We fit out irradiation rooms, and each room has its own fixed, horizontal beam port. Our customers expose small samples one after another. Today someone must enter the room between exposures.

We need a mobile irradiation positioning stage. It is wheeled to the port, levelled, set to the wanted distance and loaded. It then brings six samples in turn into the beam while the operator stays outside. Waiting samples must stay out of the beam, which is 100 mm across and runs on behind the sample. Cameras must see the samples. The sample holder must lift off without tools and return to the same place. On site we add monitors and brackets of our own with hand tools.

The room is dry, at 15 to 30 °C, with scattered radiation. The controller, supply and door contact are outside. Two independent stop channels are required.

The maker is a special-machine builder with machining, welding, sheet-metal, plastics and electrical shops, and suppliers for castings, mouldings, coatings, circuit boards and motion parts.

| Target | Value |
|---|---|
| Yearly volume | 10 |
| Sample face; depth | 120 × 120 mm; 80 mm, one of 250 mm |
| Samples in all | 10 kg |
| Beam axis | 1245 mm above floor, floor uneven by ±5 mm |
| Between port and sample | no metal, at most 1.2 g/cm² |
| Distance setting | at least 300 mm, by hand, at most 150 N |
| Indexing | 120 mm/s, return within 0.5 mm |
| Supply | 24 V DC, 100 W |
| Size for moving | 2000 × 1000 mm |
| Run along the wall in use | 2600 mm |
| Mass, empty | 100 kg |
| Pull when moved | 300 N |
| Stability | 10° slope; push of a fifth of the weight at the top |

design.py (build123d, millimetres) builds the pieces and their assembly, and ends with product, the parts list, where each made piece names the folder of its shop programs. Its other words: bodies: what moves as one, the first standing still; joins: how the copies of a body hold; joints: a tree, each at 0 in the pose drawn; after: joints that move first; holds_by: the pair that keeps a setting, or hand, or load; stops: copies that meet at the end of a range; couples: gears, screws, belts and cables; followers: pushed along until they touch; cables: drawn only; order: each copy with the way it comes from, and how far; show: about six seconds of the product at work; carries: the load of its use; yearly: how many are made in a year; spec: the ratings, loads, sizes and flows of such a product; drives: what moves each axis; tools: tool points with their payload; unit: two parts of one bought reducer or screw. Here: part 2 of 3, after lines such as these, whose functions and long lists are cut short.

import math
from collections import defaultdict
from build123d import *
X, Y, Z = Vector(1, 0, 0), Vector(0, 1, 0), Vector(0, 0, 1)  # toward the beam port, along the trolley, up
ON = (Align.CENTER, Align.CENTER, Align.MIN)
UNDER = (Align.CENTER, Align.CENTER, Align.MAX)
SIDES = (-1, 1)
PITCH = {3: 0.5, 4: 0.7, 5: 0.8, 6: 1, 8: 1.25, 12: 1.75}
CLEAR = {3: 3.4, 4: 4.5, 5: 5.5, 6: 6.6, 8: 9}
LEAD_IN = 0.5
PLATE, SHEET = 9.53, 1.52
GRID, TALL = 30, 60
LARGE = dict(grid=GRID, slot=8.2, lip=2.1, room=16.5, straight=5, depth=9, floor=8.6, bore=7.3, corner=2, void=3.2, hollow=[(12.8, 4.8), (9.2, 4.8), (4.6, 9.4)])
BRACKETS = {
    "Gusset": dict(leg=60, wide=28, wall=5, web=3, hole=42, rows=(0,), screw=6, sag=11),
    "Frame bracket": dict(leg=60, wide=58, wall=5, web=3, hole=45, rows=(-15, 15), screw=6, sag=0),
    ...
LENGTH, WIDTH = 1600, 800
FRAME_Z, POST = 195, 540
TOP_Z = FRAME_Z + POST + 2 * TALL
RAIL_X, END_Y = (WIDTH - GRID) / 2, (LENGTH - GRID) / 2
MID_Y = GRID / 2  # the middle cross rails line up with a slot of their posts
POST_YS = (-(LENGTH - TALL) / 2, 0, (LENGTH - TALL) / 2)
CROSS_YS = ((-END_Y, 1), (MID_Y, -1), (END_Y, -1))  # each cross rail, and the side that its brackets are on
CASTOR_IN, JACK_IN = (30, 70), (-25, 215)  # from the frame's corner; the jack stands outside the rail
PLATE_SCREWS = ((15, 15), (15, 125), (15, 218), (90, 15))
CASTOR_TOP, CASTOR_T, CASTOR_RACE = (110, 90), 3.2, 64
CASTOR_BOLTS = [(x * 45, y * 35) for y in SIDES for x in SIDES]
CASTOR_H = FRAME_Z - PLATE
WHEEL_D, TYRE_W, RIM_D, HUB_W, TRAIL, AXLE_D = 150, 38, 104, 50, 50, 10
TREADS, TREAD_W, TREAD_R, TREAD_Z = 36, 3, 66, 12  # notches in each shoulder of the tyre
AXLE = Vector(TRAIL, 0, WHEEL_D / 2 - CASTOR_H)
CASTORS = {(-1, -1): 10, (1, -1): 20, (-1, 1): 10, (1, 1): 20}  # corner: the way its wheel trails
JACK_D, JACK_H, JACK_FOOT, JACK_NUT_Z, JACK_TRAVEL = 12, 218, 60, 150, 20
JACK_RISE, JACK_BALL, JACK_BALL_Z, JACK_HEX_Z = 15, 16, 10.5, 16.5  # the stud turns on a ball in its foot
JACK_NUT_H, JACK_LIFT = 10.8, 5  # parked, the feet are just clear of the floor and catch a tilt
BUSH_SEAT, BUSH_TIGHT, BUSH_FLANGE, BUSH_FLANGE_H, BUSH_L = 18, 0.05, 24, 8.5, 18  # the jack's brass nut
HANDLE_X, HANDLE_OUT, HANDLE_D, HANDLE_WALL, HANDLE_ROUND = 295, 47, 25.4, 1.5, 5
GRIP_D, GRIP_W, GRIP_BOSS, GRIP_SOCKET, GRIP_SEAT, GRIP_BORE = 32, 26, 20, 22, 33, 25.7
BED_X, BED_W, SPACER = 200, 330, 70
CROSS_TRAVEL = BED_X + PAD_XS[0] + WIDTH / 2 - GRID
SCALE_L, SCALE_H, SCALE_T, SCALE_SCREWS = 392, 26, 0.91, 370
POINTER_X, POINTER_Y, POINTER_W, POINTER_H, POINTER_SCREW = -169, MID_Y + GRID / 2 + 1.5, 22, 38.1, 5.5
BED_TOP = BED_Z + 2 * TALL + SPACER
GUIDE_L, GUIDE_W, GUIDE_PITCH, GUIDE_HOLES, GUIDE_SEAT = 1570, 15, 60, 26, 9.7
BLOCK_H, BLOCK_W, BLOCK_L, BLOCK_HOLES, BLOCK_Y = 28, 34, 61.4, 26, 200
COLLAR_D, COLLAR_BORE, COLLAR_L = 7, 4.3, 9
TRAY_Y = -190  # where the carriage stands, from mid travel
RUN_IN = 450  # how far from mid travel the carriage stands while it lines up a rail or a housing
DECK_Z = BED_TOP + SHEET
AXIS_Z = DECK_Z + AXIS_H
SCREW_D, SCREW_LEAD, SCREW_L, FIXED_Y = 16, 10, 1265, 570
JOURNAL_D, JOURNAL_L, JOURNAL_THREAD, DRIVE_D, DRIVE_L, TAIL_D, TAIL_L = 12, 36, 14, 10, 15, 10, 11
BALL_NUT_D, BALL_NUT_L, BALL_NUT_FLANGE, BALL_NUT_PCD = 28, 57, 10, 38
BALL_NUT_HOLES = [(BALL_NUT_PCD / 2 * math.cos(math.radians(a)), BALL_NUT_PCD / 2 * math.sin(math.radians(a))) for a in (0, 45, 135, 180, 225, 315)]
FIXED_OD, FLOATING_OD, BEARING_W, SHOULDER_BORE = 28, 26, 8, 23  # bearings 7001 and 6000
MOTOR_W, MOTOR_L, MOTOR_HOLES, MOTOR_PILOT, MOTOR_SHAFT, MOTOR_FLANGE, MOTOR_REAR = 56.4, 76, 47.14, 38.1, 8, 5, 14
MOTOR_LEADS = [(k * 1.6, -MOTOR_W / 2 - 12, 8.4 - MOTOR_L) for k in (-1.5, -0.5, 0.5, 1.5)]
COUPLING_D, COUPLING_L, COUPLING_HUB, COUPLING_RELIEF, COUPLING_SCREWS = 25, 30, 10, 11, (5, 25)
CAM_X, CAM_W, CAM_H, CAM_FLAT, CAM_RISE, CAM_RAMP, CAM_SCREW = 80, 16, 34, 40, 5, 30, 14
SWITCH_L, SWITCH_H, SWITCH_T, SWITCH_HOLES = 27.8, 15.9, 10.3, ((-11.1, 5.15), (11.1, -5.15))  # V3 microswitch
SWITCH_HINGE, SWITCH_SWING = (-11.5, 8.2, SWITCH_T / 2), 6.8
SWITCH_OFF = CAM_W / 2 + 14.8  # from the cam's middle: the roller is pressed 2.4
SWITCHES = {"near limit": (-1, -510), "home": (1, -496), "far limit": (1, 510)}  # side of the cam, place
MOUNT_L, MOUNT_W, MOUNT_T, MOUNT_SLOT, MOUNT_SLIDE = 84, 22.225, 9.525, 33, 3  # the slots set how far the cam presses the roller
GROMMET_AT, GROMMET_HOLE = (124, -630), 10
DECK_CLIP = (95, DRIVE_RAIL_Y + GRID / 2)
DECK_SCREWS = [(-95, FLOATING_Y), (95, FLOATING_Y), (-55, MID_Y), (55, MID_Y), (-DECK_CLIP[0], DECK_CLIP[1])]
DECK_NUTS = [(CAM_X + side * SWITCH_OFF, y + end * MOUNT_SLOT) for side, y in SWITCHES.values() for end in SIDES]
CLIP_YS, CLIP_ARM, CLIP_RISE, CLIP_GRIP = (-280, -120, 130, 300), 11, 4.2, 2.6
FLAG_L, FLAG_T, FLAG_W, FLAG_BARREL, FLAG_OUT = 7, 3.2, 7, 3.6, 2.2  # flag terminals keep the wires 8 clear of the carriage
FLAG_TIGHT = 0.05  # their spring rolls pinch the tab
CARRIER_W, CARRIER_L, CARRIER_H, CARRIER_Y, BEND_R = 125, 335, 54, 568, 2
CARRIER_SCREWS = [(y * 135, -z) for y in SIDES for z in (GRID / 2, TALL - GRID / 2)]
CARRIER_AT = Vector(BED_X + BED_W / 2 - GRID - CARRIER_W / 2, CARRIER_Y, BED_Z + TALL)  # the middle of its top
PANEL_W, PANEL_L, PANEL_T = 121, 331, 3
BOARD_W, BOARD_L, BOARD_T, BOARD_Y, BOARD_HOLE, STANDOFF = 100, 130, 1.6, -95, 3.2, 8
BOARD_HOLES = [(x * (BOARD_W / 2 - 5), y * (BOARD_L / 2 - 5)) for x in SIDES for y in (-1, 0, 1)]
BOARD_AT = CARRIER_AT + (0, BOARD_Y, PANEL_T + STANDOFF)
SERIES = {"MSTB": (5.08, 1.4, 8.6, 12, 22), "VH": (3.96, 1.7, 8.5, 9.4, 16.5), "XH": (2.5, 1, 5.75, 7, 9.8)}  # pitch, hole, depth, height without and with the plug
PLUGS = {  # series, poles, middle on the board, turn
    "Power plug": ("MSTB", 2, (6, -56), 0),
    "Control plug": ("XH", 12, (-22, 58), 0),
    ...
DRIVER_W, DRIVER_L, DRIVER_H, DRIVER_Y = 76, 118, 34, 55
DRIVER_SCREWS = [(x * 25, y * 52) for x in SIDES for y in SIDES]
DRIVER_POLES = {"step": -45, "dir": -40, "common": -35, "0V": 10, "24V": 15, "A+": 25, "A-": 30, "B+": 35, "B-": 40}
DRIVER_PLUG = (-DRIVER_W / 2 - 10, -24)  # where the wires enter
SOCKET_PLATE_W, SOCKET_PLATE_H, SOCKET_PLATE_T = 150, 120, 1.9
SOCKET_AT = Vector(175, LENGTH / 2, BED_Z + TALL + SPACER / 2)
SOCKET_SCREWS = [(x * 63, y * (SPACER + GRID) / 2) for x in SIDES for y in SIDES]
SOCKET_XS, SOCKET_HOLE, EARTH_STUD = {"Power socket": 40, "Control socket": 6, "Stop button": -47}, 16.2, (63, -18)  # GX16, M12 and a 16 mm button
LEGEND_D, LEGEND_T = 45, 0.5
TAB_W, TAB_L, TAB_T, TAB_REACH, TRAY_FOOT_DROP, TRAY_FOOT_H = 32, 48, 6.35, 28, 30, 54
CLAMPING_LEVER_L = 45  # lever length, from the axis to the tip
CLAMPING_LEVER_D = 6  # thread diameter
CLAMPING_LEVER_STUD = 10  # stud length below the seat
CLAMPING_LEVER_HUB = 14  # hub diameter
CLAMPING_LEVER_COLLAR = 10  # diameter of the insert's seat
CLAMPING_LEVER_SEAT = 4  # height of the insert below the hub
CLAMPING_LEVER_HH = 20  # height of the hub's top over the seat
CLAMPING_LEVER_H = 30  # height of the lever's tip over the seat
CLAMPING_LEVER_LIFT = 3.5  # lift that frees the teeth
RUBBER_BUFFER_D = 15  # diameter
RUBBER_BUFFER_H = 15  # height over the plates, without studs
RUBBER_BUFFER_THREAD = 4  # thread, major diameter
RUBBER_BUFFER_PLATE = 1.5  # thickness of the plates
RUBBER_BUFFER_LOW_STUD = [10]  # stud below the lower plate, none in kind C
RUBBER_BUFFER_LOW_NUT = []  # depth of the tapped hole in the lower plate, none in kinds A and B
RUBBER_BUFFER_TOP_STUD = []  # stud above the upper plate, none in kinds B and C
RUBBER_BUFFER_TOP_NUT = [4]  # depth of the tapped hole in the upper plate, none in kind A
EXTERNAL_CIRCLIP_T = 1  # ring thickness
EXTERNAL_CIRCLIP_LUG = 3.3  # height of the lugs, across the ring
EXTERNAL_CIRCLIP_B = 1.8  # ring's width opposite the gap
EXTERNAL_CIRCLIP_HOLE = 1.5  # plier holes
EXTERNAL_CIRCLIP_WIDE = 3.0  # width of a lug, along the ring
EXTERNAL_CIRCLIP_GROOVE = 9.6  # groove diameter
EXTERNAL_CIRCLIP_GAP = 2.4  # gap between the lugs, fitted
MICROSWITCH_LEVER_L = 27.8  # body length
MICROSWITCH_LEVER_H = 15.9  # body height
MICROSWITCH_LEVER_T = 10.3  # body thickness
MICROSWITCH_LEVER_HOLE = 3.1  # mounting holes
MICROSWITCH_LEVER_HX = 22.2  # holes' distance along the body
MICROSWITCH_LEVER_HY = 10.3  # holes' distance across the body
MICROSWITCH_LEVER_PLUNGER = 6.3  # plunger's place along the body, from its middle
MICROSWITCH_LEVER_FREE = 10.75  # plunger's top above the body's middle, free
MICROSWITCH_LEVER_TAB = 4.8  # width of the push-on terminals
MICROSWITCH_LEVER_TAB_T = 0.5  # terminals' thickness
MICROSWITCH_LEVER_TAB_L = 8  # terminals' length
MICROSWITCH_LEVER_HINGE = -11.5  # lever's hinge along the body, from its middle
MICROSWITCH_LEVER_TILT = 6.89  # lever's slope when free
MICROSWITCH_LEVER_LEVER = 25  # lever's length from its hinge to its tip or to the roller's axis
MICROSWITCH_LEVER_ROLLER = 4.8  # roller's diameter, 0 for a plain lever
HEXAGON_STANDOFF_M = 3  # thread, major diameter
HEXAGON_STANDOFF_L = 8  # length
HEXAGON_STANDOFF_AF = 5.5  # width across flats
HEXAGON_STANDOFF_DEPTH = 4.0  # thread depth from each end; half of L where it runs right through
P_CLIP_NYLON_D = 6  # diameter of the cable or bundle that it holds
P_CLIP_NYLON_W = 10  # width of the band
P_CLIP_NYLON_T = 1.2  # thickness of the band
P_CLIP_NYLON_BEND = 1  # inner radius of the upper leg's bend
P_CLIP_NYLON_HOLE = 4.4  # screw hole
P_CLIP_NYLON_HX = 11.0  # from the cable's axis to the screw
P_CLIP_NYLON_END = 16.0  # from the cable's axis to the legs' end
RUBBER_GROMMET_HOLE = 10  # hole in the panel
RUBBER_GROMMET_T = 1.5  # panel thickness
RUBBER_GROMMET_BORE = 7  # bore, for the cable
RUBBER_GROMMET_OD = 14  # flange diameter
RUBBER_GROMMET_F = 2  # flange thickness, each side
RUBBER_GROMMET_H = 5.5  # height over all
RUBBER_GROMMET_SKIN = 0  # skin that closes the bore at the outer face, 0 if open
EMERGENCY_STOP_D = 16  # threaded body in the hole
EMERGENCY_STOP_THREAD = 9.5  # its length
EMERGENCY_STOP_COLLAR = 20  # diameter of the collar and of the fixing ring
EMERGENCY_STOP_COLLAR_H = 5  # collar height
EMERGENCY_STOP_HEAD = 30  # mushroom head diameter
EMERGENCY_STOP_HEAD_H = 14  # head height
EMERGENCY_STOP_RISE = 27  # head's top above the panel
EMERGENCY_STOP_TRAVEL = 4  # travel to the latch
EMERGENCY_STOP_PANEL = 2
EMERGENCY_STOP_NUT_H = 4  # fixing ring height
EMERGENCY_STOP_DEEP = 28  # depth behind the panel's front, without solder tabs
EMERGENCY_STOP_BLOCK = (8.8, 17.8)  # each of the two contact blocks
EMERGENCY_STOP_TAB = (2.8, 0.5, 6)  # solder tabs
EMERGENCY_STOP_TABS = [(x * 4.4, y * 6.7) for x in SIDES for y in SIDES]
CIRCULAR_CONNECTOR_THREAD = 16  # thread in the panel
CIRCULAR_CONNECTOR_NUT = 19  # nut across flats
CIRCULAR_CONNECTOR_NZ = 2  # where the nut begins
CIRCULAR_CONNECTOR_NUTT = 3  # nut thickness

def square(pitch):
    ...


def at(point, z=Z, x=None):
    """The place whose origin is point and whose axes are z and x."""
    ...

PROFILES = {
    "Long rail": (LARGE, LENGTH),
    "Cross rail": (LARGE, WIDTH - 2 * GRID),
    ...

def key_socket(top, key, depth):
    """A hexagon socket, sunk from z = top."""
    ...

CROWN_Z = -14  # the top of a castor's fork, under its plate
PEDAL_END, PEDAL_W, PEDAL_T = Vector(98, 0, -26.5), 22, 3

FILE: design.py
def make_castor_fork(brake=False):
    with BuildPart() as fork:
        with BuildSketch(Plane.XZ):
            with BuildLine():
                nose, heel, shoulder = (TRAIL + 21, AXLE.Z + 2), (TRAIL - 19, AXLE.Z - 13), (TRAIL + 6, CROWN_Z - 20)
                Polyline(nose, shoulder, (CASTOR_RACE / 2, CROWN_Z), (-CASTOR_RACE / 2, CROWN_Z), (-CASTOR_RACE / 2, CROWN_Z - 10))
                SagittaArc((-CASTOR_RACE / 2, CROWN_Z - 10), heel, -4)
                SagittaArc(heel, nose, -19)
            make_face()
        extrude(amount=HUB_W / 2 + CASTOR_T, both=True)
        with BuildSketch(Plane.YZ):
            with Locations((0, CROWN_Z - CASTOR_H)):
                RectangleRounded(HUB_W + 2 * CASTOR_T, 2 * CASTOR_H, 6 + CASTOR_T)
                RectangleRounded(HUB_W, 2 * (CASTOR_H - CASTOR_T), 6, mode=Mode.SUBTRACT)
        extrude(amount=WHEEL_D, both=True, mode=Mode.INTERSECT)
        with Locations((0, 0, CROWN_Z)):
            Cone(CASTOR_RACE / 2, CASTOR_RACE / 2 - 2, 5.7, align=ON)  # lower ball race
            Hole(7.1)
        with Locations(at(AXLE, Y)):
            Cylinder(AXLE_D / 2, HUB_W + 24)
        for side in SIDES:  # the axle's head and nut
            with BuildSketch(Plane(AXLE + Y * side * (HUB_W / 2 + CASTOR_T), x_dir=X, z_dir=Y * side)):
                RegularPolygon(8.5, 6, major_radius=False)
            extrude(amount=6.5)
        if brake:
            with BuildSketch(Plane.XY.offset(PEDAL_END.Z)):
                edge = [(20, HUB_W / 2 + 1), (34, HUB_W / 2 + 1), (50, PEDAL_W / 2), (PEDAL_END.X, PEDAL_W / 2)]
                Polygon(*[(x, -y) for x, y in edge], *reversed(edge), align=None)
            extrude(amount=PEDAL_T / 2, both=True)
    return fork.part


def make_castor_rim():
    half = [(AXLE_D / 2 + 0.1, HUB_W / 2 - 0.1), (13, HUB_W / 2 - 0.1), (16, 12), (24, 5), (36, 5), (42, 14), (RIM_D / 2 - 2, 16), (RIM_D / 2, 14)]
    with BuildPart() as rim:
        with BuildSketch(Plane.XZ):
            Polygon(*[(r, -z) for r, z in half], *reversed(half), align=None)
        revolve(axis=Axis.Z)
        with PolarLocations(30, 4, 20):  # bolts through the rim's two pressed halves
            Cylinder(4.5, 18)
    return rim.part


def make_castor_tyre():
    with BuildPart() as tyre:
        with BuildSketch(Plane.XZ):
            with Locations(((WHEEL_D - TYRE_W) / 2, 0)):
                Circle(TYRE_W / 2)
            Rectangle(RIM_D, 2 * TYRE_W, mode=Mode.SUBTRACT)
        revolve(axis=Axis.Z)
        with Locations(*[at(Z * side * TREAD_Z, Z * side, X) for side in SIDES]), PolarLocations(TREAD_R, TREADS):
            Box(TYRE_W / 2, TREAD_W, TYRE_W / 2, align=(Align.MIN, Align.CENTER, Align.MIN), mode=Mode.SUBTRACT)
    return tyre.part


def make_pedal_cap():
    with BuildPart() as cap:
        with Locations(PEDAL_END - X * 6):
            Box(24, 36, 18)
        fillet(cap.edges(), 7)
        with Locations(PEDAL_END):
            Box(24, PEDAL_W, PEDAL_T, align=(Align.MAX, Align.CENTER, Align.CENTER), mode=Mode.SUBTRACT)
    return cap.part


def foot_base(base, rise, flats):
    with BuildPart() as foot:
        Cylinder(base / 2, rise / 3, align=ON)
        with Locations((0, 0, rise / 3)):
            Cone(base / 2, 0.7 * flats, 2 * rise / 3, align=ON)
    return foot.part


def foot_stud(size, start, hexagon, height, flats):
    with BuildPart() as stud:
        with Locations((0, 0, start)):
            Cylinder(size / 2, height - start, align=ON)
        chamfer(stud.edges().sort_by(Axis.Z)[-1], size / 12)
        with BuildSketch(Plane.XY.offset(hexagon)):
            RegularPolygon(flats / 2, 6, major_radius=False)
        extrude(amount=0.7 * size)
    return stud.part


def make_jack():
    with BuildPart() as jack:
        add(foot_stud(JACK_D, JACK_BALL_Z, JACK_HEX_Z, JACK_H, 18))
        with Locations((0, 0, JACK_BALL_Z)):
            Sphere(JACK_BALL / 2)
    return jack.part


def make_jack_foot():
    with BuildPart() as foot:
        add(foot_base(JACK_FOOT, JACK_RISE, 18))
        with Locations((0, 0, JACK_BALL_Z)):
            Sphere(JACK_BALL / 2 + 0.05, mode=Mode.SUBTRACT)
    return foot.part


def make_tray_foot():
    with BuildPart() as foot:
        add(foot_base(28, 9, 10))
        add(foot_stud(6, 0, 9, TRAY_FOOT_H, 10))
    return foot.part


# ---------------------------------------------------------------- bought: guides and drive


def guide_bar(length, play=0):
    w, waist, h = GUIDE_W / 2 + play, 5.5 + play, GUIDE_W + play
    flank = [(w, 0), (w, 6.75), (waist, 8.7), (waist, 10.2), (w, 12), (w, h - 0.75), (w - 0.75, h)]
    with BuildPart() as bar:
        with BuildSketch(Plane.YZ):
            Polygon(*flank, *[(-y, z) for y, z in reversed(flank)], align=None)
        extrude(amount=length / 2, both=True)
    return bar.part


def make_guide_rail():
    with BuildPart() as rail:
        add(guide_bar(GUIDE_L))
        with Locations((0, 0, GUIDE_W)), GridLocations(GUIDE_PITCH, 0, GUIDE_HOLES, 1):
            CounterBoreHole(CLEAR[4] / 2, 3.75, GUIDE_W - GUIDE_SEAT)
    return rail.part


def make_guide_block():
    with BuildPart() as block:
        with Locations((0, 0, 4.3)):
            Box(39.4, BLOCK_W, BLOCK_H - 4.3, align=ON)
            Box(BLOCK_L, BLOCK_W - 1, BLOCK_H - 5.5, align=ON)  # return caps and wipers
        add(guide_bar(BLOCK_L, 0.05), mode=Mode.SUBTRACT)
        with Locations((0, 0, BLOCK_H)), Locations(*square(BLOCK_HOLES)):
            Hole(2, 5)
    return block.part


def make_ball_screw():
    """The fixed bearings' shoulder lies on z = 0, the thread above it."""
    with BuildPart() as screw:
        Cylinder(SCREW_D / 2, SCREW_L, align=ON)
        Cylinder(JOURNAL_D / 2, JOURNAL_L, align=UNDER)
        Cylinder(DRIVE_D / 2, JOURNAL_L + DRIVE_L, align=UNDER)
        Cylinder(TAIL_D / 2, SCREW_L + TAIL_L, align=ON)
        ends = screw.edges().filter_by(GeomType.CIRCLE).sort_by(Axis.Z)
        chamfer([ends[0], ends[-1]], LEAD_IN)
        with BuildSketch(Plane.XY.offset(SCREW_L + BEARING_W)):  # groove for a DIN 471 circlip
            Circle(TAIL_D)
            Circle(4.8, mode=Mode.SUBTRACT)
        extrude(amount=1.1, mode=Mode.SUBTRACT)
        with Locations((0, DRIVE_D - 0.5, -JOURNAL_L - 2)):  # flat for the coupling's set screw
            Box(DRIVE_D, DRIVE_D, DRIVE_L, align=UNDER, mode=Mode.SUBTRACT)
    return screw.part


def make_ball_nut():
    """The flange seats on z = 0, and the body points to -z."""
    with BuildPart() as nut:
        Cylinder(24, BALL_NUT_FLANGE, align=ON)
        Box(48, 40, BALL_NUT_FLANGE, align=ON, mode=Mode.INTERSECT)
        Cylinder(BALL_NUT_D / 2, BALL_NUT_L - BALL_NUT_FLANGE, align=UNDER)
        chamfer(nut.edges().sort_by(Axis.Z)[0], 0.8)
        Hole(SCREW_D / 2 + 0.2)
        with Locations(*BALL_NUT_HOLES):
            Hole(CLEAR[5] / 2)
    return nut.part


def make_bearing_ring(bore, outside, inner):
    parting = bore + 0.32 * (outside - bore)
    with BuildPart() as ring:
        Cylinder((parting if inner else outside) / 2, BEARING_W, align=ON)
        Hole((bore if inner else parting + 0.1) / 2)
    return ring.part


def make_bearing_lock_nut():
    with BuildPart() as nut:
        Box(19, 19, 8, rotation=(0, 0, 45), align=ON)
        Cylinder(12, 8, align=ON, mode=Mode.INTERSECT)
        Hole(JOURNAL_D / 2)
        with Locations(at((0, 0, 4), Y)):  # its own set screw
            add(key_socket(12, 2, 2.5), mode=Mode.SUBTRACT)
    return nut.part


def make_coupling():
    """A slit coupling: the screw enters at z = 0, the motor from above."""
    with BuildPart() as coupling:
        Cylinder(COUPLING_D / 2, COUPLING_L, align=ON)
        chamfer(coupling.edges().filter_by(GeomType.CIRCLE), LEAD_IN)
        Hole(MOTOR_SHAFT / 2)
        Cylinder(DRIVE_D / 2, COUPLING_HUB, align=ON, mode=Mode.SUBTRACT)
        with Locations((0, 0, COUPLING_L / 2)):
            Cylinder(COUPLING_RELIEF / 2, COUPLING_L - 2 * COUPLING_HUB, mode=Mode.SUBTRACT)
        for k, angle in enumerate((0, 180, 90, 270)):
            with Locations(Location((0, 0, 12 + 2 * k), angle) * Pos(5, 0)):
                Box(COUPLING_D, COUPLING_D + 1, 0.6, mode=Mode.SUBTRACT)
        with Locations(*[at((0, 0, z), Y) for z in COUPLING_SCREWS]):
            Cylinder(2, COUPLING_D, align=ON, mode=Mode.SUBTRACT)
    return coupling.part


def motor_body(top, length):
    """A length of the motor behind its flange, with room for the screw heads."""
    with BuildPart() as body:
        with BuildSketch(Plane.XY.offset(top)):
            Rectangle(MOTOR_W, MOTOR_W)
            with Locations(*square(MOTOR_HOLES + 10)):
                RectangleRounded(19.6, 19.6, 4.8, mode=Mode.SUBTRACT)
        extrude(amount=-length)
    return body.part


def make_motor_caps():
    with BuildPart() as caps:
        Box(MOTOR_W, MOTOR_W, MOTOR_FLANGE, align=UNDER)
        fillet(caps.edges().filter_by(Axis.Z), 4)
        Cylinder(MOTOR_PILOT / 2, 1.6, align=ON)
        Hole(MOTOR_SHAFT / 2 + 0.05)
        with Locations(*square(MOTOR_HOLES)):
            Hole(2.55)
        add(motor_body(MOTOR_REAR - MOTOR_L, MOTOR_REAR))
    return caps.part


def make_motor_stator():
    with BuildPart() as stator:
        add(motor_body(-MOTOR_FLANGE, MOTOR_L - MOTOR_FLANGE - MOTOR_REAR))
        Hole(15.1)
    return stator.part


def make_motor_rotor():
    with BuildPart() as rotor:
        with Locations((0, 0, -MOTOR_FLANGE - 0.1)):
            Cylinder(15, MOTOR_L - MOTOR_FLANGE - MOTOR_REAR - 0.2, align=UNDER)
            Cylinder(MOTOR_SHAFT / 2, 26.1, align=ON)
        chamfer(rotor.edges().sort_by(Axis.Z)[-1], 0.4)
        with Locations((0, MOTOR_SHAFT - 0.5, 6)):
            Box(MOTOR_SHAFT, MOTOR_SHAFT, 15, align=ON, mode=Mode.SUBTRACT)
    return rotor.part


def make_motor_leads():
    with BuildPart() as leads:
        with Locations(*[at(p, Y) for p in MOTOR_LEADS]):
            Cylinder(0.75, 12, align=ON)
        with Locations((0, -MOTOR_W / 2 - 1.5, MOTOR_LEADS[0][2])):
            Box(9, 3, 4)
    return leads.part


# ---------------------------------------------------------------- bought: electrics

SWITCH_COMMON, SWITCH_CLOSED = (-9, -SWITCH_H / 2 - 8, SWITCH_T / 2), (SWITCH_L / 2 + 8, 4.5, SWITCH_T / 2)  # tips of the tabs


def make_driver():
    """It hangs from its heat sink, on z = 0."""
    with BuildPart() as driver:
        Box(DRIVER_W, DRIVER_L, DRIVER_H, align=UNDER)
        with Locations((0, 0, -DRIVER_H)), GridLocations(7, 0, 8, 1):
            Box(3, 80, 4, mode=Mode.SUBTRACT)  # vents
        with Locations(*DRIVER_SCREWS):
            Hole(2, 8)
    return driver.part


def make_driver_plugs():
    with BuildPart() as plugs:
        with Locations(*[(DRIVER_PLUG[0], y, DRIVER_PLUG[1]) for y in DRIVER_POLES.values()]):
            Box(10, 5, 14, align=(Align.MIN, Align.CENTER, Align.CENTER))
            Box(2, 3, 3, mode=Mode.SUBTRACT)
    return plugs.part


def make_power_socket():
    """A GX16 panel socket with three pins; the panel's back lies on z = 0."""
    with BuildPart() as socket:
        with Locations((0, 0, -7.5)):
            Cylinder(8, 19, align=ON)
        Cylinder(9.5, 2.5, align=UNDER)
        with Locations((0, 0, 1)):
            Cylinder(6.6, 11, align=ON, mode=Mode.SUBTRACT)
            with Locations((0, 6.6)):
                Box(2.2, 1.2, 11, align=ON, mode=Mode.SUBTRACT)  # keyway
        with BuildSketch(Plane.XY.offset(-12)):
            with PolarLocations(3.8, 3, 150):
                Circle(1)
        extrude(amount=21.5)
    return socket.part


def make_control_socket():
    """An M12 panel socket, coding A, with twelve contacts; the panel's back lies on z = 0."""
    with BuildPart() as socket:
        with Locations((0, 0, -9)):
            Cylinder(8, 19, align=ON)
        Cylinder(10, 3, align=UNDER)
        with BuildSketch(Plane.XY.offset(1)):
            Circle(6)
            Circle(4.2, mode=Mode.SUBTRACT)
            with Locations((0, 4.2)):
                Rectangle(0.9, 0.7)  # keyway
        extrude(amount=9, mode=Mode.SUBTRACT)
        for z, radius, length, mode in ((1, 0.4, 9, Mode.SUBTRACT), (-13, 0.6, 4, Mode.ADD)):  # contacts, solder ends
            with BuildSketch(Plane.XY.offset(z)):
                with PolarLocations(3.15, 9, 110):
                    Circle(radius)
                with PolarLocations(1.2, 3, 90):
                    Circle(radius)
            extrude(amount=length, mode=mode)
    return socket.part


def make_flag_terminal():
    """It is pushed toward -x onto a 4.8 x 0.5 tab whose tip is the origin; the wire leaves along z."""
    with BuildPart() as terminal:
        with BuildSketch():
            with Locations((FLAG_OUT, 0)):
                Rectangle(FLAG_L + FLAG_OUT, FLAG_T, align=(Align.MAX, Align.CENTER))
                Circle(FLAG_BARREL / 2)
        extrude(amount=FLAG_W / 2, both=True)
        Box(FLAG_L, MICROSWITCH_LEVER_TAB_T - FLAG_TIGHT, MICROSWITCH_LEVER_TAB, align=(Align.MAX, Align.CENTER, Align.CENTER), mode=Mode.SUBTRACT)
    return terminal.part


def make_plug(name):
    """A shrouded board header with its keyed plug in it; the poles lie along x."""
    series, poles = PLUGS[name][:2]
    pitch, _, deep, header, high = SERIES[series]
    with BuildPart() as plug:
        Box(poles * pitch + 2.4, deep, header, align=ON)
        Box(poles * pitch + 0.7, deep - 1.6, high, align=ON)
        with Locations((0, 0.8 - deep / 2)), GridLocations((poles - 1) * pitch, 0, 2, 1):
            Box(1, 1.6, high, align=ON)  # keys
    return plug.part


def make_ring_terminal():
    with BuildPart() as terminal:
        with BuildSketch():
            Circle(4)
            Rectangle(9, 4, align=(Align.MIN, Align.CENTER))
        extrude(amount=0.75)
        Hole(2.15)
        with Locations(at((8, 0, 2.2), X)):
            Cylinder(2.15, 9, align=ON)
    return terminal.part


# ---------------------------------------------------------------- bought: catalogue units


def make_clamping_lever_insert():
    low = Align.CENTER, Align.CENTER, Align.MIN
    with BuildPart() as insert:
        Cylinder(CLAMPING_LEVER_COLLAR / 2, CLAMPING_LEVER_SEAT, align=low)
        chamfer(insert.edges().group_by(Axis.Z)[0], 0.5)
        Cylinder(0.31 * CLAMPING_LEVER_HUB, CLAMPING_LEVER_SEAT + 0.3 * CLAMPING_LEVER_HH, align=low)  # toothed part, inside the hub
        with Locations((0, 0, CLAMPING_LEVER_SEAT)):
            Cylinder(0.12 * CLAMPING_LEVER_HUB, 0.95 * CLAMPING_LEVER_HH - CLAMPING_LEVER_SEAT, align=low)  # screw that holds the lever
        with Locations((0, 0, 0.88 * CLAMPING_LEVER_HH)):
            Cylinder(0.23 * CLAMPING_LEVER_HUB, 0.1 * CLAMPING_LEVER_HH, align=low)
        with Locations((0, 0, 0.98 * CLAMPING_LEVER_HH)):
            Box(0.5 * CLAMPING_LEVER_HUB, 0.07 * CLAMPING_LEVER_HUB, 0.1 * CLAMPING_LEVER_HH, mode=Mode.SUBTRACT)  # screwdriver slot
        with Locations((0, 0, -CLAMPING_LEVER_STUD)):
            Cone(0.4 * CLAMPING_LEVER_D, CLAMPING_LEVER_D / 2, 0.1 * CLAMPING_LEVER_D, align=low)
        with Locations((0, 0, 0.1 * CLAMPING_LEVER_D - CLAMPING_LEVER_STUD)):
            Cylinder(CLAMPING_LEVER_D / 2, CLAMPING_LEVER_STUD - 0.1 * CLAMPING_LEVER_D, align=low)
    return insert.part


def make_clamping_lever_lever():
    low = Align.CENTER, Align.CENTER, Align.MIN
    with BuildPart() as lever:
        # the arm: ovals from the hub up to the tip
        for x, z, w, h in [(0, 0.7 * CLAMPING_LEVER_HH, 0.62, 0.5), (0.3 * CLAMPING_LEVER_L, 0.86 * CLAMPING_LEVER_HH, 0.54, 0.42), (0.65 * CLAMPING_LEVER_L, CLAMPING_LEVER_H - 0.42 * CLAMPING_LEVER_HUB, 0.64, 0.44), (CLAMPING_LEVER_L, CLAMPING_LEVER_H - 0.2 * CLAMPING_LEVER_HUB, 0.68, 0.4)]:
            with BuildSketch(Plane((x, 0, z), x_dir=(0, 1, 0), z_dir=(1, 0, 0))):
                Ellipse(w * CLAMPING_LEVER_HUB / 2, h * CLAMPING_LEVER_HUB / 2)
        loft()
        fillet(lever.edges().group_by(Axis.X)[-1], 0.1 * CLAMPING_LEVER_HUB)
        with Locations((0, 0, CLAMPING_LEVER_SEAT)):
            Cone(CLAMPING_LEVER_HUB / 2, 0.44 * CLAMPING_LEVER_HUB, CLAMPING_LEVER_HH - CLAMPING_LEVER_SEAT, align=low)
        fillet(lever.edges().filter_by(GeomType.CIRCLE).group_by(Axis.Z)[-1], 0.08 * CLAMPING_LEVER_HUB)
        with Locations((0, 0, CLAMPING_LEVER_SEAT)):
            Cylinder(0.31 * CLAMPING_LEVER_HUB + 0.1, 0.3 * CLAMPING_LEVER_HH + 0.3, align=low, mode=Mode.SUBTRACT)
        Cylinder(0.12 * CLAMPING_LEVER_HUB + 0.1, CLAMPING_LEVER_HH, align=low, mode=Mode.SUBTRACT)
        with Locations((0, 0, 0.88 * CLAMPING_LEVER_HH - CLAMPING_LEVER_LIFT - 2.5)):  # room for the lift, the pressed spring and the screw's head
            Cylinder(0.23 * CLAMPING_LEVER_HUB + 0.15, CLAMPING_LEVER_HH, align=low, mode=Mode.SUBTRACT)
    return lever.part


def rubber_buffer_helper(studs, nuts):
    low = (Align.CENTER, Align.CENTER, Align.MIN)
    with BuildPart() as plate:
        Cylinder(RUBBER_BUFFER_D / 2 - 0.3, RUBBER_BUFFER_PLATE, align=low)
        for length in studs:
            with Locations((0, 0, -length)):
                Cylinder(RUBBER_BUFFER_THREAD / 2, length + 0.1, align=low)
            chamfer(plate.faces().sort_by(Axis.Z)[0].edges(), 0.12 * RUBBER_BUFFER_THREAD)
        for depth in nuts:  # a closed bush, riveted in the plate and buried in the rubber
            Cylinder(0.78 * RUBBER_BUFFER_THREAD, depth + 1, align=low)
            Cylinder(RUBBER_BUFFER_THREAD / 2, depth, align=low, mode=Mode.SUBTRACT)
    return plate.part


def make_rubber_buffer_lower_plate():
    return rubber_buffer_helper(RUBBER_BUFFER_LOW_STUD, RUBBER_BUFFER_LOW_NUT)


def make_rubber_buffer_rubber_body():
    with BuildPart() as rubber:
        with Locations((0, 0, RUBBER_BUFFER_H / 2)):
            Cylinder(RUBBER_BUFFER_D / 2, RUBBER_BUFFER_H - 2 * RUBBER_BUFFER_PLATE)
        for depth in RUBBER_BUFFER_LOW_NUT:
            Cylinder(0.78 * RUBBER_BUFFER_THREAD + 0.02, 2 * depth + 2.04, mode=Mode.SUBTRACT)
        for depth in RUBBER_BUFFER_TOP_NUT:
            with Locations((0, 0, RUBBER_BUFFER_H)):
                Cylinder(0.78 * RUBBER_BUFFER_THREAD + 0.02, 2 * depth + 2.04, mode=Mode.SUBTRACT)
    return rubber.part


def make_rubber_buffer_upper_plate():
    with BuildPart() as plate:
        with Locations(Location((0, 0, RUBBER_BUFFER_H), (180, 0, 0))):
            add(rubber_buffer_helper(RUBBER_BUFFER_TOP_STUD, RUBBER_BUFFER_TOP_NUT))
    return plate.part


def make_external_circlip_ring():
    inner = EXTERNAL_CIRCLIP_GROOVE / 2  # it sits on the groove's floor
    across = EXTERNAL_CIRCLIP_GAP / 2 + EXTERNAL_CIRCLIP_WIDE / 2  # from the middle to a plier hole
    with BuildPart() as ring:
        with BuildSketch() as flat:
            with Locations((0, 0.2 * EXTERNAL_CIRCLIP_B)):
                Circle(inner + 0.8 * EXTERNAL_CIRCLIP_B)  # off centre: the ring thins towards its lugs
            with Locations((-across, -0.6 * inner), (across, -0.6 * inner)):
                Rectangle(EXTERNAL_CIRCLIP_WIDE, inner + EXTERNAL_CIRCLIP_LUG, align=(Align.CENTER, Align.MAX))
            Circle(inner + EXTERNAL_CIRCLIP_LUG, mode=Mode.INTERSECT)
            Circle(inner, mode=Mode.SUBTRACT)
            Rectangle(EXTERNAL_CIRCLIP_GAP, inner + 2 * EXTERNAL_CIRCLIP_LUG, align=(Align.CENTER, Align.MAX), mode=Mode.SUBTRACT)
            fillet(flat.vertices(), 0.15 * EXTERNAL_CIRCLIP_B)
            down = math.sqrt((inner + EXTERNAL_CIRCLIP_LUG - EXTERNAL_CIRCLIP_HOLE) ** 2 - across**2)
            with Locations((-across, -down), (across, -down)):
                Circle(EXTERNAL_CIRCLIP_HOLE / 2, mode=Mode.SUBTRACT)  # for the pliers
        extrude(amount=EXTERNAL_CIRCLIP_T)
    return ring.part


def make_microswitch_lever_body():
    mid = MICROSWITCH_LEVER_T / 2
    with BuildPart() as body:
        with Locations((0, 0, mid)):
            Box(MICROSWITCH_LEVER_L, MICROSWITCH_LEVER_H, MICROSWITCH_LEVER_T)
        fillet(body.edges().filter_by(Axis.Z), 1)
        with Locations(*[(MICROSWITCH_LEVER_HINGE, MICROSWITCH_LEVER_H / 2 + 0.2, z) for z in (1.2, MICROSWITCH_LEVER_T - 1.2)]):
            Box(3, 2, 2.4)  # ears that hold the lever's pin
        with Locations((MICROSWITCH_LEVER_HINGE, MICROSWITCH_LEVER_H / 2 + 0.25, mid)):
            Cylinder(0.8, MICROSWITCH_LEVER_T - 2, mode=Mode.SUBTRACT)
        with Locations(*[(s * MICROSWITCH_LEVER_HX / 2, -s * MICROSWITCH_LEVER_HY / 2, mid) for s in (-1, 1)]):
            Cylinder(MICROSWITCH_LEVER_HOLE / 2, MICROSWITCH_LEVER_T, mode=Mode.SUBTRACT)
        with Locations((0, 0, MICROSWITCH_LEVER_T)):
            Box(14, 8, 0.5, mode=Mode.SUBTRACT)  # the sunk field for the ratings
        with Locations(Location((MICROSWITCH_LEVER_PLUNGER, MICROSWITCH_LEVER_H / 2, mid), (90, 0, 0))):
            Cylinder(2, 12, mode=Mode.SUBTRACT)
        with Locations((-9, -MICROSWITCH_LEVER_H / 2 - MICROSWITCH_LEVER_TAB_L / 2 + 0.5, mid)):
            Box(MICROSWITCH_LEVER_TAB_T, MICROSWITCH_LEVER_TAB_L + 1, MICROSWITCH_LEVER_TAB)  # common
        with Locations(*[(MICROSWITCH_LEVER_L / 2 + MICROSWITCH_LEVER_TAB_L / 2 - 0.5, y, mid) for y in (4.5, -1.5)]):
            Box(MICROSWITCH_LEVER_TAB_L + 1, MICROSWITCH_LEVER_TAB_T, MICROSWITCH_LEVER_TAB)  # normally closed, normally open
        with Locations(Location((-9, -MICROSWITCH_LEVER_H / 2 - MICROSWITCH_LEVER_TAB_L + 3, mid), (0, 90, 0))):
            Cylinder(0.8, 3, mode=Mode.SUBTRACT)
        with Locations(Location((MICROSWITCH_LEVER_L / 2 + MICROSWITCH_LEVER_TAB_L - 3, 1.5, mid), (90, 0, 0))):
            Cylinder(0.8, 9, mode=Mode.SUBTRACT)
    return body.part


def make_microswitch_lever_lever():
    hinge, mid = MICROSWITCH_LEVER_H / 2 + 0.25, MICROSWITCH_LEVER_T / 2
    with BuildPart() as lever:
        with Locations((MICROSWITCH_LEVER_HINGE, hinge, mid)):
            Cylinder(0.7, MICROSWITCH_LEVER_T - 2.2)  # the pin that it swings on
        with Locations(Location((MICROSWITCH_LEVER_HINGE, hinge, mid), (0, 0, MICROSWITCH_LEVER_TILT))):
            with Locations((MICROSWITCH_LEVER_LEVER / 2, 0.65, 0)):
                Box(MICROSWITCH_LEVER_LEVER, 0.5, 4.4)
            if MICROSWITCH_LEVER_ROLLER:
                with Locations(*[(MICROSWITCH_LEVER_LEVER, 0.4 + MICROSWITCH_LEVER_ROLLER / 4 + 0.5, z) for z in (-1.95, 1.95)]):
                    Box(3, MICROSWITCH_LEVER_ROLLER / 2 + 1, 0.5)  # cheeks
                with Locations((MICROSWITCH_LEVER_LEVER, 1.2 + MICROSWITCH_LEVER_ROLLER / 2, 0)):
                    Cylinder(MICROSWITCH_LEVER_ROLLER / 2, 3.2)  # the roller, which turns on its rivet
                    Cylinder(0.8, 5)
        with Locations(Location((MICROSWITCH_LEVER_PLUNGER, MICROSWITCH_LEVER_FREE + 0.1, mid), (90, 0, 0))):
            Cylinder(1.5, 4, align=(Align.CENTER, Align.CENTER, Align.MIN))  # the plunger, which goes down with the lever
    return lever.part


def make_hexagon_standoff_standoff():
    up = (Align.CENTER, Align.CENTER, Align.MIN)
    with BuildPart() as standoff:
        Cylinder(0.59 * HEXAGON_STANDOFF_AF, HEXAGON_STANDOFF_L, align=up)
        chamfer(standoff.edges().filter_by(GeomType.CIRCLE), 0.08 * HEXAGON_STANDOFF_AF)  # turned ends, which cut the hexagon's corners
        with BuildSketch():
            RegularPolygon(HEXAGON_STANDOFF_AF / 2, 6, major_radius=False, rotation=30)
        extrude(amount=HEXAGON_STANDOFF_L, mode=Mode.INTERSECT)
        with Locations((0, 0, 0), (0, 0, HEXAGON_STANDOFF_L - HEXAGON_STANDOFF_DEPTH)):
            Cylinder(HEXAGON_STANDOFF_M / 2, HEXAGON_STANDOFF_DEPTH, align=up, mode=Mode.SUBTRACT)  # threads, at their major diameter
    return standoff.part


def make_p_clip_nylon_band():
    r, b = P_CLIP_NYLON_D / 2 + P_CLIP_NYLON_T / 2, P_CLIP_NYLON_BEND + P_CLIP_NYLON_T / 2  # to the middle of the band: the loop, the upper leg's bend
    zl, zu = r + P_CLIP_NYLON_T / 2, 1.5 * P_CLIP_NYLON_T + 0.2
    fall = math.asin((zl - zu - b) / (r + b))
    xb = (r + b) * math.cos(fall)
    deg = math.degrees(fall)
    with BuildPart() as band:
        with BuildLine(Plane.XZ) as path:
            Line((P_CLIP_NYLON_END, P_CLIP_NYLON_T / 2), (0, P_CLIP_NYLON_T / 2))
            CenterArc((0, zl), r, -90, -270 - deg)
            CenterArc((xb, zu + b), b, 180 - deg, 90 + deg)
            Line((xb, zu), (P_CLIP_NYLON_END, zu))
        with BuildSketch(Plane(origin=(P_CLIP_NYLON_END, 0, P_CLIP_NYLON_T / 2), x_dir=(0, 1, 0), z_dir=(-1, 0, 0))):
            Rectangle(P_CLIP_NYLON_W, P_CLIP_NYLON_T)
        sweep(path=path.line)
        with Locations((P_CLIP_NYLON_HX, 0)):
            Cylinder(P_CLIP_NYLON_HOLE / 2, 10, mode=Mode.SUBTRACT)
        fillet(band.edges().filter_by(Axis.Z).group_by(Axis.X)[-1], 0.4 * P_CLIP_NYLON_W)  # the legs' rounded ends
    return band.part

def make_rubber_grommet_grommet():
    with BuildPart() as grommet:
        with Locations((0, 0, RUBBER_GROMMET_F / 2), (0, 0, -RUBBER_GROMMET_T - RUBBER_GROMMET_F / 2)):
            Cylinder(RUBBER_GROMMET_OD / 2, RUBBER_GROMMET_F)
        fillet(grommet.edges(), 0.4 * RUBBER_GROMMET_F)
        with Locations((0, 0, -RUBBER_GROMMET_T / 2)):
            Cylinder(RUBBER_GROMMET_HOLE / 2, RUBBER_GROMMET_T)  # the groove that the panel sits in
        with Locations((0, 0, RUBBER_GROMMET_F - RUBBER_GROMMET_SKIN)):
            Cylinder(RUBBER_GROMMET_BORE / 2, RUBBER_GROMMET_H - RUBBER_GROMMET_SKIN, align=(Align.CENTER, Align.CENTER, Align.MAX), mode=Mode.SUBTRACT)
        rims = grommet.edges().filter_by(GeomType.CIRCLE).filter_by(lambda e: abs(e.radius - RUBBER_GROMMET_BORE / 2) < 0.01).sort_by(Axis.Z)
        fillet(rims[:1] if RUBBER_GROMMET_SKIN else rims, 0.2 * RUBBER_GROMMET_F)
    return grommet.part


def make_emergency_stop_body():
    with BuildPart() as body:
        Cylinder(EMERGENCY_STOP_COLLAR / 2, EMERGENCY_STOP_COLLAR_H, align=ON)
        fillet(body.edges().group_by(Axis.Z)[-1], 1.2)
        Cylinder(EMERGENCY_STOP_D / 2, EMERGENCY_STOP_THREAD, align=UNDER)
        with Locations((0, 0, EMERGENCY_STOP_COLLAR_H)):
            Cylinder(0.41 * EMERGENCY_STOP_D + 0.15, 2 * EMERGENCY_STOP_TRAVEL + 2, mode=Mode.SUBTRACT)  # the head's stem slides here
    return body.part


def make_emergency_stop_head():
    with BuildPart() as head:
        with Locations((0, 0, EMERGENCY_STOP_RISE)):
            Cylinder(EMERGENCY_STOP_HEAD / 2, EMERGENCY_STOP_HEAD_H, align=UNDER)
        fillet(head.edges().group_by(Axis.Z)[-1], 0.5 * EMERGENCY_STOP_HEAD_H)
        fillet(head.edges().group_by(Axis.Z)[0], 1.5)
        with Locations((0, 0, EMERGENCY_STOP_COLLAR_H - 0.8)):
            Cylinder(0.41 * EMERGENCY_STOP_D, EMERGENCY_STOP_RISE - EMERGENCY_STOP_COLLAR_H - 2, align=ON)
    return head.part


def make_emergency_stop_nut():
    with BuildPart() as nut:
        with Locations((0, 0, -EMERGENCY_STOP_PANEL - EMERGENCY_STOP_NUT_H / 2)):
            Cylinder(EMERGENCY_STOP_COLLAR / 2, EMERGENCY_STOP_NUT_H)
            with PolarLocations(EMERGENCY_STOP_COLLAR / 2, 12):
                Cylinder(0.05 * EMERGENCY_STOP_COLLAR, EMERGENCY_STOP_NUT_H, mode=Mode.SUBTRACT)
            Cylinder(EMERGENCY_STOP_D / 2, EMERGENCY_STOP_NUT_H, mode=Mode.SUBTRACT)
    return nut.part


def make_emergency_stop_contacts():
    wide, long = EMERGENCY_STOP_BLOCK
    with BuildPart() as contacts:
        with Locations((0, 0, -EMERGENCY_STOP_THREAD)):
            Box(EMERGENCY_STOP_COLLAR, EMERGENCY_STOP_COLLAR, 6, align=UNDER)  # coupling on the body's end
            fillet(contacts.edges().filter_by(Axis.Z), 2)
            with GridLocations(wide, 0, 2, 1):
                Box(wide - 0.3, long, EMERGENCY_STOP_DEEP - EMERGENCY_STOP_THREAD, align=UNDER)
        with Locations((0, 0, -EMERGENCY_STOP_DEEP)), Locations(*EMERGENCY_STOP_TABS):
            Box(*EMERGENCY_STOP_TAB, align=UNDER)
    return contacts.part


def make_circular_connector_nut():
    with BuildPart() as nut:
        with BuildSketch(Plane.XY.offset(CIRCULAR_CONNECTOR_NZ)):
            RegularPolygon(CIRCULAR_CONNECTOR_NUT / 2, 6, major_radius=False)
            Circle(CIRCULAR_CONNECTOR_THREAD / 2 + 0.04, mode=Mode.SUBTRACT)
        extrude(amount=CIRCULAR_CONNECTOR_NUTT)
    return nut.part


# ---------------------------------------------------------------- placing and fitting

PLACES = defaultdict(list)  # piece: the places of its copies
GROUPS, JOINS, JOINTS, STOPS, FOLLOWERS = {}, [], [], [], []
BODIES = {}  # the small bodies that move inside the three tiers


def put(piece, place):
    """One more copy of a piece; gives its name."""
    PLACES[piece].append(place)
    return f"{piece}-{len(PLACES[piece])}"


def fit(copies, way=None, travel=40):
    """A step of the assembly: the copies come in from that way."""
    step = {"put": [copies] if isinstance(copies, str) else copies}
    return step if way is None else {**step, "from": way, "travel": travel}


def aside(name, steps):
    """What is built on the bench first."""
    GROUPS["@" + name] = steps
    return "@" + name


def contents(steps):
    """All the copies that these steps bring."""
    return [copy for step in steps for name in step["put"] for copy in (contents(GROUPS[name]) if name in GROUPS else [name])]


def moves(name, kind, on, copies, point, axis, **more):
    """A small body with its joint."""
    BODIES[name] = copies
    JOINTS.append({"name": name, "type": kind, "on": on, "moves": name, "at": point, "axis": axis, **more})


def screws(size, length, points, way, beyond=2):
    """The step that drives cap screws whose heads bear at these points."""
    return fit([put(f"Screw M{size}x{length}", at(p, way)) for p in points], way, length + beyond)


def spot(place, *point):
    """Where a point of a placed piece lies."""
    return (place * Pos(*point)).position


class Member:
    """A length of profile. Its slot nuts are slid to their places on the bench, where their sprung balls hold them."""

    def __init__(self, piece, centre, along, tall=Z):
        self.section, self.length = PROFILES[piece]
        self.centre, self.along, self.across = Vector(centre), along, tall.cross(along)
        self.name, self.nuts = put(piece, at(centre, along, self.across)), []
        self.loaded = aside(f"{self.name} with nuts", [fit(self.name), fit(self.nuts, along, self.length)])

    def screw(self, point, way, size, length, grip):
        """A screw through grip into a nut in the slot at point; gives its name and its way in."""
        inward = self.along * math.copysign(1, (self.centre - point).dot(self.along))
        self.nuts.append(put(f"Slot {int(self.section['slot'])} nut M{size}", at(Vector(point) - way * self.section["lip"], way, inward)))
        return put(f"Screw M{size}x{length}", at(Vector(point) + way * grip, way)), tuple(way), length

    def cap(self, end):
        name = put("End cap" if self.section is LARGE else "Tray end cap", at(self.centre + self.along * end * self.length / 2, self.along * end, self.across))
        JOINS.append([name, self.name, "press"])
        return fit(name, self.along * end, 12)


def tighten(slot_screws, beyond=2):
    """One step for all the slot screws that come from one way."""
    ways = defaultdict(list)
    for name, way, length in slot_screws:
        ways[way, length].append(name)
    return [fit(names, way, length + beyond) for (way, length), names in ways.items()]


def brace(kind, corners):
    """Steps that fit brackets. A corner is a point, and each member with the way that the leg on it points."""
    size, brackets, held = BRACKETS[kind], defaultdict(list), defaultdict(list)
    for point, first, a, second, b in corners:
        way = tuple(a + b)
        brackets[way].append(put(kind, at(point, a.cross(b), a)))
        for member, along, out in ((first, a, b), (second, b, a)):
            held[way] += [member.screw(Vector(point) + along * size["hole"] + a.cross(b) * row, out, size["screw"], 2 * size["screw"], size["wall"]) for row in size["rows"]]
    return [step for way in brackets for step in (fit(brackets[way], way, 10), *tighten(held[way], GRID))]


def ladder(long, cross, bracket, centre, rungs):
    """Two long rails with cross rails between them; gives both kinds and the steps."""
    centre, grid, inner = Vector(centre), PROFILES[long][0]["grid"], PROFILES[cross][1] / 2
    rails = {side: Member(long, centre + X * side * (inner + grid / 2), Y) for side in SIDES}
    bars = [Member(cross, centre + Y * y, X) for y, _ in rungs]
    corners = [(bar.centre + (side * inner, face * grid / 2, 0), bar, X * -side, rails[side], Y * face) for bar, (_, face) in zip(bars, rungs) for side in SIDES]
    return rails, bars, [fit(rails[-1].loaded), fit([bar.loaded for bar in bars], X), fit(rails[1].loaded, X), *brace(bracket, corners)]


def post_corners(posts, rails, bars, up, braced_middle):
    """The corners between six posts and a ladder; up is the way from the ladder along the posts."""
    corners = []
    for (side, k), post in posts.items():
        foot = post.centre - up * post.length / 2
        corners.append((Vector(foot.X - side * GRID / 2, bars[k].centre.Y, foot.Z), bars[k], X * -side, post, up))
        for way in ((1,), SIDES if braced_middle else (), (-1,))[k]:
            corners.append((foot + Y * way * TALL / 2, rails[side], Y * way, post, up))
    return corners


def build_corner(number, x, y, rail, bar):
    """A castor plate with its castor and jack."""
    def under(point, z=CASTOR_H):
        return Vector(x * (WIDTH / 2 - point[0]), y * (LENGTH / 2 - point[1]), z)

    plate = put("Castor plate", at(under((0, 0), CASTOR_H if x == y else FRAME_Z), Z * x * y, X * -x))
    bush = put("Jack bush", Pos(under(JACK_IN, CASTOR_H - BUSH_FLANGE_H)))
    JOINS.append([bush, plate, "press"])
    held = [(rail if p[0] < GRID else bar).screw(under(p, FRAME_Z), -Z, 6, 16, PLATE) for p in PLATE_SCREWS]
    kind, swivel = "Brake castor" if y > 0 else "Castor", Location(under(CASTOR_IN), CASTORS[x, y])
    hub = swivel * at(AXLE, Y, X)
    top, fork = put(f"{kind} top", Pos(swivel.position)), [put(f"{kind} fork", swivel)]
    wheel = [put(f"{kind} rim", hub), put(f"{kind} tyre", hub)]
    if y > 0:
        fork.append(put("Pedal cap", swivel))
        JOINS.append([fork[1], fork[0], "press"])
    moves(f"swivel {number}", "hinge", "trolley", fork, swivel.position, Z)
    moves(f"wheel {number}", "hinge", f"swivel {number}", wheel, hub.position, hub.z_axis.direction)
    jack, foot = [put(piece, Pos(under(JACK_IN, JACK_LIFT))) for piece in ("Jack", "Jack foot")]
    nut = put("Jack nut", Pos(under(JACK_IN, JACK_NUT_Z)))
    turn = 360 / PITCH[JACK_D]
    moves(f"jack {number}", "screw", "trolley", [jack], under(JACK_IN), Z, pitch=PITCH[JACK_D], range=[(end * JACK_TRAVEL - JACK_LIFT) * turn for end in SIDES])
    moves(f"jack foot {number}", "hinge", f"jack {number}", [foot], under(JACK_IN, JACK_LIFT + JACK_BALL_Z), Z)
    moves(f"jack nut {number}", "screw", f"jack {number}", [nut], under(JACK_IN, JACK_NUT_Z), Z, pitch=PITCH[JACK_D], range=[0, (CASTOR_H - BUSH_FLANGE_H - JACK_NUT_Z - JACK_NUT_H) * turn])
    bolts = [screws(8, 12, [swivel.position + (u, v, -CASTOR_T)], -Z, 0.5) for u, v in CASTOR_BOLTS]
    return [fit(aside(f"{plate} with bush", [fit(plate), fit(bush, -Z)]), -Z), *tighten(held), fit([top, *fork, *wheel], -Z), *bolts, fit(aside(f"{jack} with nut", [fit([jack, foot]), fit(nut, Z, 80)]), -Z, 60)]


def build_trolley():
    """Gives the steps, and the upper frame's long and cross rails."""
    low_rails, low_bars, steps = ladder("Long rail", "Cross rail", "Frame bracket", (0, 0, FRAME_Z + TALL / 2), CROSS_YS)
    rails, bars, upper = ladder("Long rail", "Cross rail", "Wide bracket", (0, 0, TOP_Z - TALL / 2), CROSS_YS)
    for number, (x, y) in enumerate(CASTORS, 1):
        steps += build_corner(number, x, y, low_rails[x], low_bars[y + 1])
    posts = {(side, k): Member("Post", (side * RAIL_X, y, (FRAME_Z + TOP_Z) / 2), Z, Y) for side in SIDES for k, y in enumerate(POST_YS)}
    steps += [fit([post.loaded for post in posts.values()], Z), *brace("Gusset", post_corners(posts, low_rails, low_bars, Z, True))]
    steps += [fit(aside("upper frame", upper), Z), *brace("Gusset", post_corners(posts, rails, bars, -Z, True))]
    steps += [rail.cap(end) for rail in (*low_rails.values(), *rails.values()) for end in SIDES]

    middle = Vector(0, -LENGTH / 2 - HANDLE_OUT, TOP_Z - GRID / 2)
    ends = [fit(put("Handle bracket", at(middle + X * side * (HANDLE_X + GRIP_W / 2), X * -side, -Y)), X * side) for side in SIDES]
    tube = put("Handle tube", at(middle, X))
    JOINS.extend([tube, bracket, "glue"] for bracket in contents(ends))  # retaining compound keeps the tube from turning
    steps.append(fit(aside("handle", [fit(tube), *ends]), -Y))
    steps += tighten([bars[0].screw(middle + (side * HANDLE_X, HANDLE_OUT, 0), -Y, 6, 40, GRIP_SEAT) for side in SIDES])

    middle = Vector(BED_X + POINTER_X - (POINTER_W + CROSS_TRAVEL) / 2, MID_Y + GRID / 2, TOP_Z - TALL + GRID / 2)
    steps.append(fit(put("Scale", at(middle, Y, -X)), Y))
    steps += tighten([bars[1].screw(middle + X * side * SCALE_SCREWS / 2, Y, 4, 8, SCALE_T) for side in SIDES])
    return steps, rails, bars


def clip(place):
    """A P-clip whose screw stands at place."""
    return put("Cable clip", place * Pos(-CLIP_ARM, 0))


def plug_place(name):
    middle, turn = PLUGS[name][2:]
    return Location(BOARD_AT + (*middle, BOARD_T), turn)


def build_electrics(rail):
    """The carrier with its board and driver, on the inside of the bed's lower front rail."""
    feet = [BOARD_AT + (x, y, -STANDOFF) for x, y in BOARD_HOLES]
    driver = Pos(CARRIER_AT + (0, DRIVER_Y, -SHEET))
    board, plugs = put("Interlock board", Pos(BOARD_AT)), [put(name, plug_place(name)) for name in PLUGS]
    JOINS.extend([plug, board, "solder"] for plug in plugs)
    shelf = aside("electrics", [
        fit(put("Carrier", Pos(CARRIER_AT))),
        fit(put("Panel", Pos(CARRIER_AT)), Z),
        fit([put("Stepper driver", driver), put("Driver plugs", driver)], -Z, 60),
        screws(4, 10, [CARRIER_AT + (x, y + DRIVER_Y, PANEL_T) for x, y in DRIVER_SCREWS], Z),
        fit([put("Standoff", Pos(p)) for p in feet], Z),
        screws(3, 8, [p - Z * (PANEL_T + SHEET) for p in feet], -Z),
        fit(aside("board", [fit(board), fit(plugs, Z)]), Z),
        screws(3, 5, [p + Z * (STANDOFF + BOARD_T) for p in feet], Z),
    ])
    return [fit(shelf, Z, 80), *tighten([rail.screw(CARRIER_AT + (CARRIER_W / 2, y, z), -X, 4, 8, SHEET) for y, z in CARRIER_SCREWS])]


SOCKET_FACE = at(SOCKET_AT, Y, -X)
BUTTON_SEAT = SOCKET_FACE * Pos(SOCKET_XS["Stop button"], 0, SOCKET_PLATE_T + LEGEND_T)


def build_sockets(low_bar, top_bar):
    steps = [fit(put("Socket plate", SOCKET_FACE))]
    back, front = [{piece: SOCKET_FACE * Pos(x, 0, z) for piece, x in SOCKET_XS.items()} for z in (0, SOCKET_PLATE_T)]
    for piece, nut, start in (("Power socket", "Socket nut", 0), ("Control socket", "Control socket nut", CIRCULAR_CONNECTOR_NZ)):
        steps += [fit(put(piece, back[piece]), -Y), fit(put(nut, front[piece] * Pos(0, 0, -start)), Y)]
    button = [put(piece, BUTTON_SEAT) for piece in ("Stop button", "Stop button head")]
    moves("stop button", "slide", "bed", button[1:], spot(BUTTON_SEAT, 0, 0, EMERGENCY_STOP_RISE), -Y, range=[0, EMERGENCY_STOP_TRAVEL])
    steps += [fit(put("Stop button legend", front["Stop button"]), Y), fit(button, Y)]
    steps += [fit(put("Stop button nut", back["Stop button"] * Pos(0, 0, EMERGENCY_STOP_PANEL)), -Y), fit(put("Stop button contacts", BUTTON_SEAT), -Y)]
    stud = spot(SOCKET_FACE, *EARTH_STUD)
    steps += [screws(4, 8, [stud + Y * SOCKET_PLATE_T], Y), fit(put("Earth terminal", at(stud, -Y, X)), -Y), fit(put("Earth nut", at(stud - Y * 0.75, -Y)), -Y)]
    held = [(top_bar if y > 0 else low_bar).screw(spot(SOCKET_FACE, x, y), Y, 4, 8, SOCKET_PLATE_T) for x, y in SOCKET_SCREWS]
    return [fit(aside("sockets", steps), Y), *tighten(held)]


def switch_place(name):
    """A switch lies on its mount with its roller toward the cam and its hinge toward mid travel."""
    side, y = SWITCHES[name]
    outward = Y * math.copysign(1, y)
    return at((BED_X + CAM_X + side * SWITCH_OFF, y, DECK_Z + MOUNT_T + SWITCH_T / 2), outward.cross(X * -side), outward) * Pos(0, 0, -SWITCH_T / 2)


def build_deck(bars):
    """The deck with its switches; bars are the cross rails under it."""
    origin = Vector(BED_X, 0, BED_TOP)
    deck, nuts = put("Deck", Pos(origin)), [put("Clinch nut", at(origin + p, -Z)) for p in DECK_NUTS]
    grommet = put("Grommet", Pos(origin + GROMMET_AT + Z * SHEET))
    JOINS.extend([[grommet, deck, "snap"], *[[nut, deck, "press"] for nut in nuts]])
    steps = [fit(aside("deck", [fit(deck), fit(nuts, -Z, 5), fit(grommet, Z, 10)]), Z)]
    held = [min(bars, key=lambda bar: abs(bar.centre.Y - p[1])).screw(origin + p, Z, 4, 8, SHEET) for p in DECK_SCREWS]
    steps.append(fit(clip(Pos(origin + DECK_CLIP + Z * SHEET)), Z))
    steps += tighten([*held, bars[-1].screw(origin + DECK_CLIP, Z, 4, 10, SHEET + CLIP_GRIP)])
    for name in SWITCHES:
        place = switch_place(name)
        up = place.z_axis.direction
        mount = put("Switch mount", at((place.position.X, place.position.Y, DECK_Z + MOUNT_T / 2), up, place.x_axis.direction))
        body, lever = put("Switch body", place), put("Switch lever", place)
        moves(name, "hinge", "bed", [lever], spot(place, *SWITCH_HINGE), -up, range=[0, SWITCH_SWING])
        FOLLOWERS.append({"joint": name, "between": [lever, "Switch cam-1"], "toward": -1})
        flags = [fit(put("Flag terminal", tab), tab.x_axis.direction, 10) for tab in (place * Location(SWITCH_COMMON, -90), place * Pos(SWITCH_CLOSED))]
        JOINS.extend([flag, body, "press"] for flag in contents(flags))
        steps += [fit(mount, Z), fit(aside(f"{name} switch", [fit([body, lever]), *flags]), Z), screws(3, 16, [spot(place, x, y, SWITCH_T / 2) + Z * SWITCH_T / 2 for x, y in SWITCH_HOLES], Z)]
    return steps + [screws(4, 14, [origin + p + Z * (SHEET + MOUNT_T) for p in DECK_NUTS], Z)]


def build_guide(rail):
    """Gives the steps for a guide rail, its two blocks, the screws of each half, and a raised stop screw in each end hole."""
    origin = rail.centre + Z * TALL / 2
    holes = {end: [origin + Y * end * (k + 0.5) * GUIDE_PITCH for k in range(GUIDE_HOLES // 2)] for end in SIDES}
    ends = [row[-1] for row in holes.values()]
    return (
        fit(put("Guide rail", at(origin, Z, Y)), Z),
        fit([put("Guide block", at(origin + Y * (TRAY_Y + end * BLOCK_Y), Z, Y)) for end in SIDES], -Y, GUIDE_L / 2 + BLOCK_L),
        {end: tighten([rail.screw(p, Z, 4, 16, GUIDE_SEAT) for p in row[:-1]]) for end, row in holes.items()},
        [fit([put("Stop collar", Pos(p + Z * GUIDE_SEAT)) for p in ends], Z), *tighten([rail.screw(p, Z, 4, 25, GUIDE_SEAT + COLLAR_L) for p in ends])],
    )


def run_to(end, carriage, steps):
    """These steps, done with the carriage run toward that end of the bed."""
    return [{**step, "aside": {copy: Y * (end * RUN_IN - TRAY_Y) for copy in carriage}} for step in steps]


def on_axis(y, way=-1):
    """A place on the ball screw's axis, with z along it and y up."""
    return at((BED_X, y, AXIS_Z), Y * way, X * -way)
